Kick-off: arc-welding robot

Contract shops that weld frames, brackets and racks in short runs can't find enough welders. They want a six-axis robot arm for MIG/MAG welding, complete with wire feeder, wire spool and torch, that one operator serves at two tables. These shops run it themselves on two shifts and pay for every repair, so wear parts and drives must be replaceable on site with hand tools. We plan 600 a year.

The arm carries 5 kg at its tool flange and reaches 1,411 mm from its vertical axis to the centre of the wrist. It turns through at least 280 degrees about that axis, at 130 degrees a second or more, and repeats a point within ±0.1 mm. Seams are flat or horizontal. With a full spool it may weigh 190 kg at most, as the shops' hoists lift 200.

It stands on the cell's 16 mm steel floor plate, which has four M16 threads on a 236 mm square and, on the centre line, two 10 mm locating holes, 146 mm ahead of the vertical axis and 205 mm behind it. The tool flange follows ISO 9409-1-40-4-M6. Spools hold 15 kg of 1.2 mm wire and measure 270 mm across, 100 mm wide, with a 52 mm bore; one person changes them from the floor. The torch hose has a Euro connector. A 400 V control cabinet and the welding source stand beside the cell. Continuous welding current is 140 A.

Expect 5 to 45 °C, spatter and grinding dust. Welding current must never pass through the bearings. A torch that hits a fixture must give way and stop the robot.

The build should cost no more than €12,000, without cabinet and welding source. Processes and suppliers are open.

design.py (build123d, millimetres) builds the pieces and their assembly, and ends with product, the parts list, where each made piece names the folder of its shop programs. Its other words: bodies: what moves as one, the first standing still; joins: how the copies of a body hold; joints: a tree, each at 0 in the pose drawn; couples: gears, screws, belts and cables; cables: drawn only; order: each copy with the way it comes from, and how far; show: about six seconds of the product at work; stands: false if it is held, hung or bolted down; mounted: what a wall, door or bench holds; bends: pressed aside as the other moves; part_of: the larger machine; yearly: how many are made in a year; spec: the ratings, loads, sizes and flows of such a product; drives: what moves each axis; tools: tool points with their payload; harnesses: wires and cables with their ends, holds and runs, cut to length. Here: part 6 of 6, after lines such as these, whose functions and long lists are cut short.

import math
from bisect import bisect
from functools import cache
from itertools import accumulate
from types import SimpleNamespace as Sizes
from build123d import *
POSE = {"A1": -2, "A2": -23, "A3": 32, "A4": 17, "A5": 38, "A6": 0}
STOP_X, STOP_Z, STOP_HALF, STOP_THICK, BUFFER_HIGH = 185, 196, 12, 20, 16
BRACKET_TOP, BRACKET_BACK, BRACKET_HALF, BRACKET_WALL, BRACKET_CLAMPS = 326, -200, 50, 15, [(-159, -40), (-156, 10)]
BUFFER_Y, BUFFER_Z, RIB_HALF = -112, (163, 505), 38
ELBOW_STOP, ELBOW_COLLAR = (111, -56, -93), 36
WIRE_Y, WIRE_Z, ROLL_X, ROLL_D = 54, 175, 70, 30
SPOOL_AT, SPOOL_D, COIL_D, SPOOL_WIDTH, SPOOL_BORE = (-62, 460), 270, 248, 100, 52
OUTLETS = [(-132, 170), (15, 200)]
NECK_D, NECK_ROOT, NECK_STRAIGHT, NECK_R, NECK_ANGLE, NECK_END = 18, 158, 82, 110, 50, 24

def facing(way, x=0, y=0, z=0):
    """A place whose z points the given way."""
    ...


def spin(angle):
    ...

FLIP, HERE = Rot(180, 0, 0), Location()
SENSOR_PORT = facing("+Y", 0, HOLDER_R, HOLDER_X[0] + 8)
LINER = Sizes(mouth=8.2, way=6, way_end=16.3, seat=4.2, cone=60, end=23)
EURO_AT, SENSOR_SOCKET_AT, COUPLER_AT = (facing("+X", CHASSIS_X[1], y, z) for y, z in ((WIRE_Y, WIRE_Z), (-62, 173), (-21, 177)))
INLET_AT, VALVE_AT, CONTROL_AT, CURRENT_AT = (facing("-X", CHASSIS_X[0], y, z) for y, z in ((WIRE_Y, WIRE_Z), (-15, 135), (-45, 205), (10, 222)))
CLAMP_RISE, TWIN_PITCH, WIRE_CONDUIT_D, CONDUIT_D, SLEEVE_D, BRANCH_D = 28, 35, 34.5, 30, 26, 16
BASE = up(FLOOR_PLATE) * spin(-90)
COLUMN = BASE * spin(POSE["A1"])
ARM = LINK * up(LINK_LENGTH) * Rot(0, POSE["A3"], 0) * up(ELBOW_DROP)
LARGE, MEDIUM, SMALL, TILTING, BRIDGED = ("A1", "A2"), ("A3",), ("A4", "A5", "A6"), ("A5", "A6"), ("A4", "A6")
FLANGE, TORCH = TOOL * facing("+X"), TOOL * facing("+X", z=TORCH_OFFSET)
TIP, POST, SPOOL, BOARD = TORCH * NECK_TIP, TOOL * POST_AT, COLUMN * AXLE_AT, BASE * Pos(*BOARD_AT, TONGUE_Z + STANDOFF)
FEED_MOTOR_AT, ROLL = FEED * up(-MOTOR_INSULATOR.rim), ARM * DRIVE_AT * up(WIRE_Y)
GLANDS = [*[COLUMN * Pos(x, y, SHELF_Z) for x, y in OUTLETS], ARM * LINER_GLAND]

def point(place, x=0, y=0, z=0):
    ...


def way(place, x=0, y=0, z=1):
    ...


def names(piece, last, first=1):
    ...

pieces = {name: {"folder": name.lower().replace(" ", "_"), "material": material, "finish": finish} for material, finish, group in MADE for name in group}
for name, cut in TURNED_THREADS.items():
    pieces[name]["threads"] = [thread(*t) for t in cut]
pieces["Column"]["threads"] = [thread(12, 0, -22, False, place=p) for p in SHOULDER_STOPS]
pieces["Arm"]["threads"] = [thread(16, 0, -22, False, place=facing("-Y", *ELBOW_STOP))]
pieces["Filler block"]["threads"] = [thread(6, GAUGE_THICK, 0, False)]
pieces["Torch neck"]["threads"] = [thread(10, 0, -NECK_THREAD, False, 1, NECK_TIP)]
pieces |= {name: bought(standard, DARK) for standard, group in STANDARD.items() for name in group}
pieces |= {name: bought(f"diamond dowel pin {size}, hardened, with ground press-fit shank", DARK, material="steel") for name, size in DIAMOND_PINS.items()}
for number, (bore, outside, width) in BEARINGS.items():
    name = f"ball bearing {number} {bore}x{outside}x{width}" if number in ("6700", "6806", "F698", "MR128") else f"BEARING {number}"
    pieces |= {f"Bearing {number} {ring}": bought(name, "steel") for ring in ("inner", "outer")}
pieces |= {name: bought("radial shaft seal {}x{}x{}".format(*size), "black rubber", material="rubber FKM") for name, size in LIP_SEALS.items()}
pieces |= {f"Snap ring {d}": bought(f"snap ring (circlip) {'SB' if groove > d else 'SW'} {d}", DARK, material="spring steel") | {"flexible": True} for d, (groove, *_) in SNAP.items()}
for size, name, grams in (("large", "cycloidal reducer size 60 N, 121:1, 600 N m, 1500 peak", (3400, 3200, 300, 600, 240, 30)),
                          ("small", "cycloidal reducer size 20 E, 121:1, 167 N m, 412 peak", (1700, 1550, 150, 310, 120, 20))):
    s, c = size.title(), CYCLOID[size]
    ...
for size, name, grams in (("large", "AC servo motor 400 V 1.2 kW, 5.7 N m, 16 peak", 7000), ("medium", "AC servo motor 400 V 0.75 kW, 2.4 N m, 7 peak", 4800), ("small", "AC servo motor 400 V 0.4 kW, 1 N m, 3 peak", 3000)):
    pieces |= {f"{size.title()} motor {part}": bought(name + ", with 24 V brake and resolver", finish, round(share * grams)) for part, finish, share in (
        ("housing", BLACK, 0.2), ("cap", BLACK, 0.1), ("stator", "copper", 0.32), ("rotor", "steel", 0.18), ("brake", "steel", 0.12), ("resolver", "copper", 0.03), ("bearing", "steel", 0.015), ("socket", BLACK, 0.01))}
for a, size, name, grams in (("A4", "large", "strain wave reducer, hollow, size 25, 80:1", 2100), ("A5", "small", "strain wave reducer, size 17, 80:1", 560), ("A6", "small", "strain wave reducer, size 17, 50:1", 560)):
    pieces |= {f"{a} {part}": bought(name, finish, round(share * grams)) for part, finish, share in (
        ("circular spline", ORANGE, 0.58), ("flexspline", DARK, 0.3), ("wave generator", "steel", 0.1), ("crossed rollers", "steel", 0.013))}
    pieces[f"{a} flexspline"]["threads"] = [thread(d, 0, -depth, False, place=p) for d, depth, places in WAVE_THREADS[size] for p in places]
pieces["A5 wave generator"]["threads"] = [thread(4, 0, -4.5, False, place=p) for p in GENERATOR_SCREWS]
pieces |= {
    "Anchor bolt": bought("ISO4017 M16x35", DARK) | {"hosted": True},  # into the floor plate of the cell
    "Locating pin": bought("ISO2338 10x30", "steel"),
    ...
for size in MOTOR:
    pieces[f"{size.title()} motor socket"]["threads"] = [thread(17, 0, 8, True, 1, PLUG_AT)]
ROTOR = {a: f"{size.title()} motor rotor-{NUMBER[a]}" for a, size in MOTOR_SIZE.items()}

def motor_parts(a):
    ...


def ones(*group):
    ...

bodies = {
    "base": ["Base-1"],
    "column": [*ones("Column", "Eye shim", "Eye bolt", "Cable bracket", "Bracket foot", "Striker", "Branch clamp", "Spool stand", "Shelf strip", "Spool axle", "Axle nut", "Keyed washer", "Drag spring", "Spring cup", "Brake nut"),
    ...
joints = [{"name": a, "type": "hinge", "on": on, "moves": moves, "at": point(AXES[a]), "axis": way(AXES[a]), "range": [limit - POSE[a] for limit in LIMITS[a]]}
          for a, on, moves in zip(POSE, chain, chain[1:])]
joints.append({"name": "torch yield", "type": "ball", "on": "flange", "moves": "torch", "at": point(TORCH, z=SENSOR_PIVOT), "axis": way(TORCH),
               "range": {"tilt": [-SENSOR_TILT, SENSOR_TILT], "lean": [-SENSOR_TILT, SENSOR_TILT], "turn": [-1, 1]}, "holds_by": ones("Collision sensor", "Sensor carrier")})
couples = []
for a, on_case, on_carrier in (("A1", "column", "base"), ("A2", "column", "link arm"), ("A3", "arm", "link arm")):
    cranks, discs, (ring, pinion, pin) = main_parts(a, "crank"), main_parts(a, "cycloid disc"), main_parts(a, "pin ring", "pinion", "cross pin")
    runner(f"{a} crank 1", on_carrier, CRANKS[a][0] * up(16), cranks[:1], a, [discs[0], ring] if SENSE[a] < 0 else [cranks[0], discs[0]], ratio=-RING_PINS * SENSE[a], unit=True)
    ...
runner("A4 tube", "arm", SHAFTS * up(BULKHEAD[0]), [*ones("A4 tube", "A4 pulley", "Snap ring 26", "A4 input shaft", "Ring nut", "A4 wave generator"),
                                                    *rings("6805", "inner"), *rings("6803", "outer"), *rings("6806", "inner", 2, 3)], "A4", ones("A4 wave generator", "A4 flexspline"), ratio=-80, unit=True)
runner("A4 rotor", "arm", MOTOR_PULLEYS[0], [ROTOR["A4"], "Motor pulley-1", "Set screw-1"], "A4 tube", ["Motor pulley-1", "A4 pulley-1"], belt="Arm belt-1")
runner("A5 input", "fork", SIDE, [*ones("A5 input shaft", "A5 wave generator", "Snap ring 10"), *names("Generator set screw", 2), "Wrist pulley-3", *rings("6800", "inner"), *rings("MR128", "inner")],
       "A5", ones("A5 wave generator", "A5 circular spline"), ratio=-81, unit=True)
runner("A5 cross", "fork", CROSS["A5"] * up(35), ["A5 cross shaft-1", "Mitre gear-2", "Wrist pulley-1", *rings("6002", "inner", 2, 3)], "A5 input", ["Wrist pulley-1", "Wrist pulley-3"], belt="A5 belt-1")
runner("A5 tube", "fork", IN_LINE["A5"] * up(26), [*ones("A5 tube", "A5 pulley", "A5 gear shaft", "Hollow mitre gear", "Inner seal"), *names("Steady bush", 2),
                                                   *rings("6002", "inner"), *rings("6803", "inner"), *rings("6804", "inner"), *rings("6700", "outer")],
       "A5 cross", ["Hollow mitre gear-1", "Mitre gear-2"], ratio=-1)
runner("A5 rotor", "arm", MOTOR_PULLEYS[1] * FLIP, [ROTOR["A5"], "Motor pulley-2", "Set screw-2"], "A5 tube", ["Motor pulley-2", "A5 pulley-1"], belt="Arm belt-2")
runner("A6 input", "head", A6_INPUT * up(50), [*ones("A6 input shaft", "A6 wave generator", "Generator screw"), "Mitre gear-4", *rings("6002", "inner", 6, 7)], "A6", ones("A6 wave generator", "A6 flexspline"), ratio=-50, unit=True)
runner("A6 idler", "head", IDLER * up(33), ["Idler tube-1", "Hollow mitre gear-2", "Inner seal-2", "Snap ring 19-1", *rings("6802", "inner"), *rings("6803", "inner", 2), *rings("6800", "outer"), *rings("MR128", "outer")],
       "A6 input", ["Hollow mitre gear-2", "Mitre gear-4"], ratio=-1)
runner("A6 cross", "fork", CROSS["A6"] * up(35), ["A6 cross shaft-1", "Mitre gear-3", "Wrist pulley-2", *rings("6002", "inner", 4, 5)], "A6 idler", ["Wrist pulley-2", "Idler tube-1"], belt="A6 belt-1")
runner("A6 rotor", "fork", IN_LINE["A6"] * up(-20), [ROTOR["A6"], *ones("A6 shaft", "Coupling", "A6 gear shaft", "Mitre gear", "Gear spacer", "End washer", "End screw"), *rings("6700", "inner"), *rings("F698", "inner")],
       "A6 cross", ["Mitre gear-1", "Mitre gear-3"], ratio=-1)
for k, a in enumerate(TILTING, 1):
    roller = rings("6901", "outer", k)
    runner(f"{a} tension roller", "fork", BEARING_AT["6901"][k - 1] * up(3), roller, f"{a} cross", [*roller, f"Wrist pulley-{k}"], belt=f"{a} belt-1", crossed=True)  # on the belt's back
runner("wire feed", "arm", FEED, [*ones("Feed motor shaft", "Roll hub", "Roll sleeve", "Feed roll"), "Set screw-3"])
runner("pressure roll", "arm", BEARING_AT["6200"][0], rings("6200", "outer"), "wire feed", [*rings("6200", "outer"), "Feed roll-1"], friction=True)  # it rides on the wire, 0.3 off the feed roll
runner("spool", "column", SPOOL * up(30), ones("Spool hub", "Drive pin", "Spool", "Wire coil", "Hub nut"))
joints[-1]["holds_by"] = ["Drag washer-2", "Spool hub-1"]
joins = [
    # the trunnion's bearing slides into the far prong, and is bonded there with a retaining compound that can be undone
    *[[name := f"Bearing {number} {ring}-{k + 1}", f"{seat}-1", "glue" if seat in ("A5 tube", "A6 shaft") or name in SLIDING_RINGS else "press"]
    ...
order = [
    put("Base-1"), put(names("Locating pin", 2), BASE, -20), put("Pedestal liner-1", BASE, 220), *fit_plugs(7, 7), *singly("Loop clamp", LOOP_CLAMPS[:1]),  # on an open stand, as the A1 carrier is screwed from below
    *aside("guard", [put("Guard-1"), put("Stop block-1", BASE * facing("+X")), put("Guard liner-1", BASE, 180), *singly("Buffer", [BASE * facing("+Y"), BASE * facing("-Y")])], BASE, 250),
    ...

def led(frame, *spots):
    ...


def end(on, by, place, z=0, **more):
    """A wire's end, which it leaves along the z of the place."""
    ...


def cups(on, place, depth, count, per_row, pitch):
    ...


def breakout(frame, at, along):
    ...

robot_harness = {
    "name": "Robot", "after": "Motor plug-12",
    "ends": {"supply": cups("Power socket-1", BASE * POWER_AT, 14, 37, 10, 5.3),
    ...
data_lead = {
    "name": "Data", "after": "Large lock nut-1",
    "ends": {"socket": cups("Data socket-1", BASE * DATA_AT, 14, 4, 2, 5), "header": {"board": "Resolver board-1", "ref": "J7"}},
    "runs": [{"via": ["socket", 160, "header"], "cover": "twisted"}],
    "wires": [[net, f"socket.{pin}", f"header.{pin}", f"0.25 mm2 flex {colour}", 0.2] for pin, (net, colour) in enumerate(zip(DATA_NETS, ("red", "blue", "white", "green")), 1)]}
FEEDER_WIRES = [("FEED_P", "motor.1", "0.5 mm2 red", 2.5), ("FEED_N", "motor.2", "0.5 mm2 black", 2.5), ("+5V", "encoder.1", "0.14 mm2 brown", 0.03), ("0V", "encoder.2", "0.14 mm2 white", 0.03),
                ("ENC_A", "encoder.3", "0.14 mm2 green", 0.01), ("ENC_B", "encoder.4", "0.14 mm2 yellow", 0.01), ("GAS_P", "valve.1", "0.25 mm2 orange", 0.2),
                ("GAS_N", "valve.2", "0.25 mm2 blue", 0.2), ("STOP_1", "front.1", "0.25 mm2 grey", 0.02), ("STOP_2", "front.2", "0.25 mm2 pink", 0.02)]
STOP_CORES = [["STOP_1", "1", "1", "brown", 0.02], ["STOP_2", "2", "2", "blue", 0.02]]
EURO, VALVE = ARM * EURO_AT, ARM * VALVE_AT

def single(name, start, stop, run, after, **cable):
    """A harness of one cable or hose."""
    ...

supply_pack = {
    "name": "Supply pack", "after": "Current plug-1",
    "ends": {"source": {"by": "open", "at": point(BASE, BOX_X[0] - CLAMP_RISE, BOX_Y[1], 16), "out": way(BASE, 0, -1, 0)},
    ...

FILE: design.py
harnesses = [
    robot_harness, data_lead, supply_pack,
    {"name": "Feeder", "after": "Chassis screw-1",
     "ends": {"rear": cups("Control socket-1", ARM * CONTROL_AT, 14, 10, 4, 4), "front": cups("Signal socket-1", ARM * SENSOR_SOCKET_AT, 12, 2, 2, 2.8),
              "motor": end("Feed motor-1", "lead", FEED_MOTOR_AT * facing("-X", -24, 0, -66)), "encoder": end("Feed motor-1", "lead", FEED_MOTOR_AT * facing("-X", -18, 0, -87)),
              "valve": end("Gas valve-1", "lead", VALVE * facing("-Z", 0, -32, -37))},
     "holds": {"fork": breakout(ARM, (-45, -48, 196), (1, 0, -0.2))},
     "runs": [{"via": ["rear", 70, "fork"], "cover": "braid"}, ["fork", 105, "motor"], ["fork", 110, "encoder"], ["fork", 120, point(ARM, -20, -30, 178), "valve"], ["fork", 235, point(ARM, 70, -58, 196), "front"]],
     "wires": [[net, f"rear.{pin}", to, wire, amps] for pin, (net, to, wire, amps) in enumerate(FEEDER_WIRES, 1)]},
    {"name": "Welding current", "after": "Chassis screw-1",
     "ends": {"socket": end("Current socket-1", "screw", ARM * CURRENT_AT * FLIP, 14), "euro": end("Euro socket-1", "screw", EURO * facing("+Y", 0, 12, -30))},
     "runs": [["socket", 330, *led(ARM, (40, 8, 228), (125, 16, 238), (158, 48, 222)), "euro"]], "wires": [["WELD", "socket.1", "euro.1", "50 mm2 silicone black", 160]]},
    single("Gas", end("Gas valve-1", "fitting", VALVE * FLIP, 42), end("Euro socket-1", "fitting", EURO * facing("-Y", 0, -12, -30)),
           [325, *led(ARM, (60, -10, 116), (145, 15, 114), (161, 50, 130))], "Chassis screw-1", kind="PU hose", d=6),
    single("Blow-out", end("Gas coupler-1", "fitting", ARM * COUPLER_AT * FLIP, 12), end("Euro socket-1", "fitting", EURO * facing("-X", -12, 0, -34)), [80], "Chassis screw-1", kind="PU hose", d=4),
    single("Sensor plug", end("Signal socket-1", "M12 4", ARM * SENSOR_SOCKET_AT, 9), end("Torch plug-1", "mould", EURO * spin(35) * facing("-X", -18, 0, 154)),
           [265, *led(ARM, (310, -66, 150), (362, -30, 125), (355, 12, 140))], "Torch plug-1", kind="2x0.25 cable", d=5, cores=STOP_CORES),
    single("Sensor lead", end("Hose end-1", "mould", TORCH * facing("+Y", 0, 19, 9)), end("Collision sensor-1", "M5 2", TORCH * SENSOR_PORT, -9),
           [94, *led(TORCH, (0, 45, 6), (0, 68, 32))], "@neck", kind="2x0.14 cable", d=3.5, cores=STOP_CORES)]


def through(body, frame, at, along):
    return [body, point(frame, *at), way(frame, *along)]


WIRE_OFF = (OUTLETS[0][0] - 51, OUTLETS[0][1] + 20, SPOOL_AT[1] + 26)  # where the wire leaves the coil
WIRE_LOOP = [((-270, 125, 880), (-0.9, -0.43, 0)), ((-660, -60, 780), (-0.9, -0.42, -0.1)), ((-890, -135, 980), (0, 0.07, 1)), ((-690, -52, 1215), (0.86, 0.42, 0.28))]
cables = [  # the welding wire, and the conduit and Bowden liners that lead it
    {"d": 1.2, "finish": "steel", "through": [through("column", COLUMN, WIRE_OFF, (0.2, -0.1, 1)), through("column", GLANDS[0], (0, 0, 0), (0, 0, 1))]},
    # The wire's conduit is 1,780 long: its glands come 1,560 apart at most, and the bends at its ends take 170. The slack lies behind the elbow
    # While the link arm leans back, programs keep A3 above -80 degrees: beyond it the platform drags this conduit over the A1 motor
    {"d": WIRE_CONDUIT_D, "finish": "black plastic", "through": [through("column", GLANDS[0], (0, 0, 4), (0, 0, 1)), *[through("column", COLUMN, *p) for p in WIRE_LOOP[:2]],
                                                                 *[through("arm", COLUMN, *p) for p in WIRE_LOOP[2:]], through("arm", GLANDS[2], (0, 0, 4), (0, 0, -1))]},
    {"d": 12, "finish": "grey plastic", "through": [through("arm", GLANDS[2], (0, 0, 0), (0, 0, -1)), through("arm", ARM * INLET_AT, (0, 0, 20), (0, 0, -1))]},
    {"d": 1.1, "finish": "steel", "through": [through("arm", ARM * INLET_AT, (0, 0, 20), (0, 0, -1)), through("arm", EURO, (0, 0, 160), (0, 0, 1))]},
    # The bought torch hose holds the liner, the gas line, the welding lead and the stop pair. It is drawn as one cord,
    # and bears about 180 degrees of A4 and A6 together each way, to which welding programs keep
    # It flexes on three diameters or more while A5 is 25 degrees down or further, as in welding, and on 72 mm at the least with the torch turned up
    {"d": 32, "finish": "black rubber", "through": [through("arm", EURO, (0, 0, 160), (0, 0, 1)), through("arm", ARM, (478, 40, 230), (0.65, -0.12, 0.76)),
                                                    through("arm", ARM, (608, 20, 325), (1, -0.18, 0)), through("torch", TORCH, (0, 0, -14), (0, 0, 1))]},
    {"d": 4, "finish": "steel", "through": [*[through("torch", TORCH, (0, 0, z), (0, 0, 1)) for z in (-14, NECK_ROOT + NECK_STRAIGHT)],
                                            *[through("torch", TIP, (0, 0, z), (0, 0, 1)) for z in (-NECK_END, LINER.end)]]},
    {"d": 1.2, "finish": "steel", "through": [through("torch", TIP, (0, 0, LINER.end), (0, 0, 1)), through("torch", TIP, (0, 0, 66), (0, 0, 1))]}]

# Rated and peak torque at the joint in N m, and speed in degrees a second. Each torque is the lesser of the reducer's rating
# and the motor's torque times the ratio, at 80% for the cycloids and 70% for the wrist.
RATINGS = {"A1": (550, 1500, 154), "A2": (550, 1500, 154), "A3": (167, 412, 228), "A4": (56, 137, 343), "A5": (22, 43, 384), "A6": (16, 34, 721)}
SEAM = [(7.9, 0.3, -0.2, -8.9, -1.8, 12.7), (15.6, 1.7, -1.1, -18.2, -2.8, 25.6), (17.2, 7.8, -5.4, -26.5, -4, 37.2), (18.4, 14.1, -10.5, -34.4, -3.8, 48.4)]


def go(angles, fed, seconds, **how):
    """A move of all six axes; fed is how far the feed roll has turned, and the spool follows the wire."""
    return {"move": {**dict(zip(POSE, angles)), "wire feed": fed, "spool": round(fed * ROLL_D / COIL_D)}, "seconds": seconds, **how}


product = {
    "name": "Six-axis arc-welding robot",
    "yearly": 600,
    "pieces": pieces, "bodies": bodies, "joins": joins, "joints": joints, "couples": couples, "bends": [ones("Sensor bellows", "Sensor carrier")], "order": order, "harnesses": harnesses, "cables": cables,
    "drives": [*[{"joint": a, "by": [motor_parts(a)[0], ROTOR[a]], "rated": rated, "peak": peak, "speed": speed, "brake": True, **({"with": "A4"} if a in TILTING else {})}
                 for a, (rated, peak, speed) in RATINGS.items()],  # the A6 motor turns with A5 too
               {"joint": "wire feed", "by": ones("Feed motor", "Feed motor shaft"), "rated": 2, "peak": 4, "speed": 1400}],
    "tools": [{"on": "Tool flange-1", "at": point(FLANGE), "payload_kg": 5}],
    "stands": False, "mounted": ["Base-1", *names("Anchor bolt", 4)], "part_of": "welding cell",
    "spec": {"grams": 162000,  # 127 kg of robot, and an estimated 35 kg of feeder, stand, full spool and torch
             "volts": 400, "mates": [["Tool flange-1", "PCD 40"]],
             "flows": [{"of": "gas", "bar": 0.2, "in": point(TORCH, 3, 0, 24), "out": point(TIP, 5.2, 0, 50), "bore": 1.5}],  # through the torch; the valve and hoses are bought
             "loads": [{"on": "Tool flange-1", "newtons": 50, "way": [0, 0, -1]}, {"on": "Platform-1", "newtons": 120, "way": [0, 0, -1]},
                       # the peak torques of A1 and A3 on their stops
                       {"on": "Striker-1", "newtons": 8100, "way": way(COLUMN, 0, -1, 0), "at": point(COLUMN, -STOP_X, BRACKET_HALF, STOP_Z)},
                       {"on": "Stop block-1", "newtons": 8100, "way": way(BASE, 0, -1, 0), "at": point(BASE, STOP_X, STOP_HALF, STOP_Z)},
                       {"on": "Elbow stop-1", "newtons": 4300, "way": way(ARM), "at": point(ARM, ELBOW_STOP[0], BUFFER_Y, ELBOW_STOP[2] - 10)}]},
    "show": [*[go(angles, 600 * k, 0.6, steady=True) for k, angles in enumerate(SEAM, 1)], go((13.7, 12.9, -21.3, -21.1, 6.3, 29.8), 2400, 0.4),
             go((-145, 25, -30, -10, 15, 20), 2400, 1.6), go((-145, 42, -24, -17, -12, 30), 2400, 0.5), go((-145, 42, -24, -17, -12, 30), 2700, 0.3, steady=True),
             go((-8, -4, -10, 0, 10, 0), 2700, 1.4), go((0,) * 6, 2700, 0.4)],
}
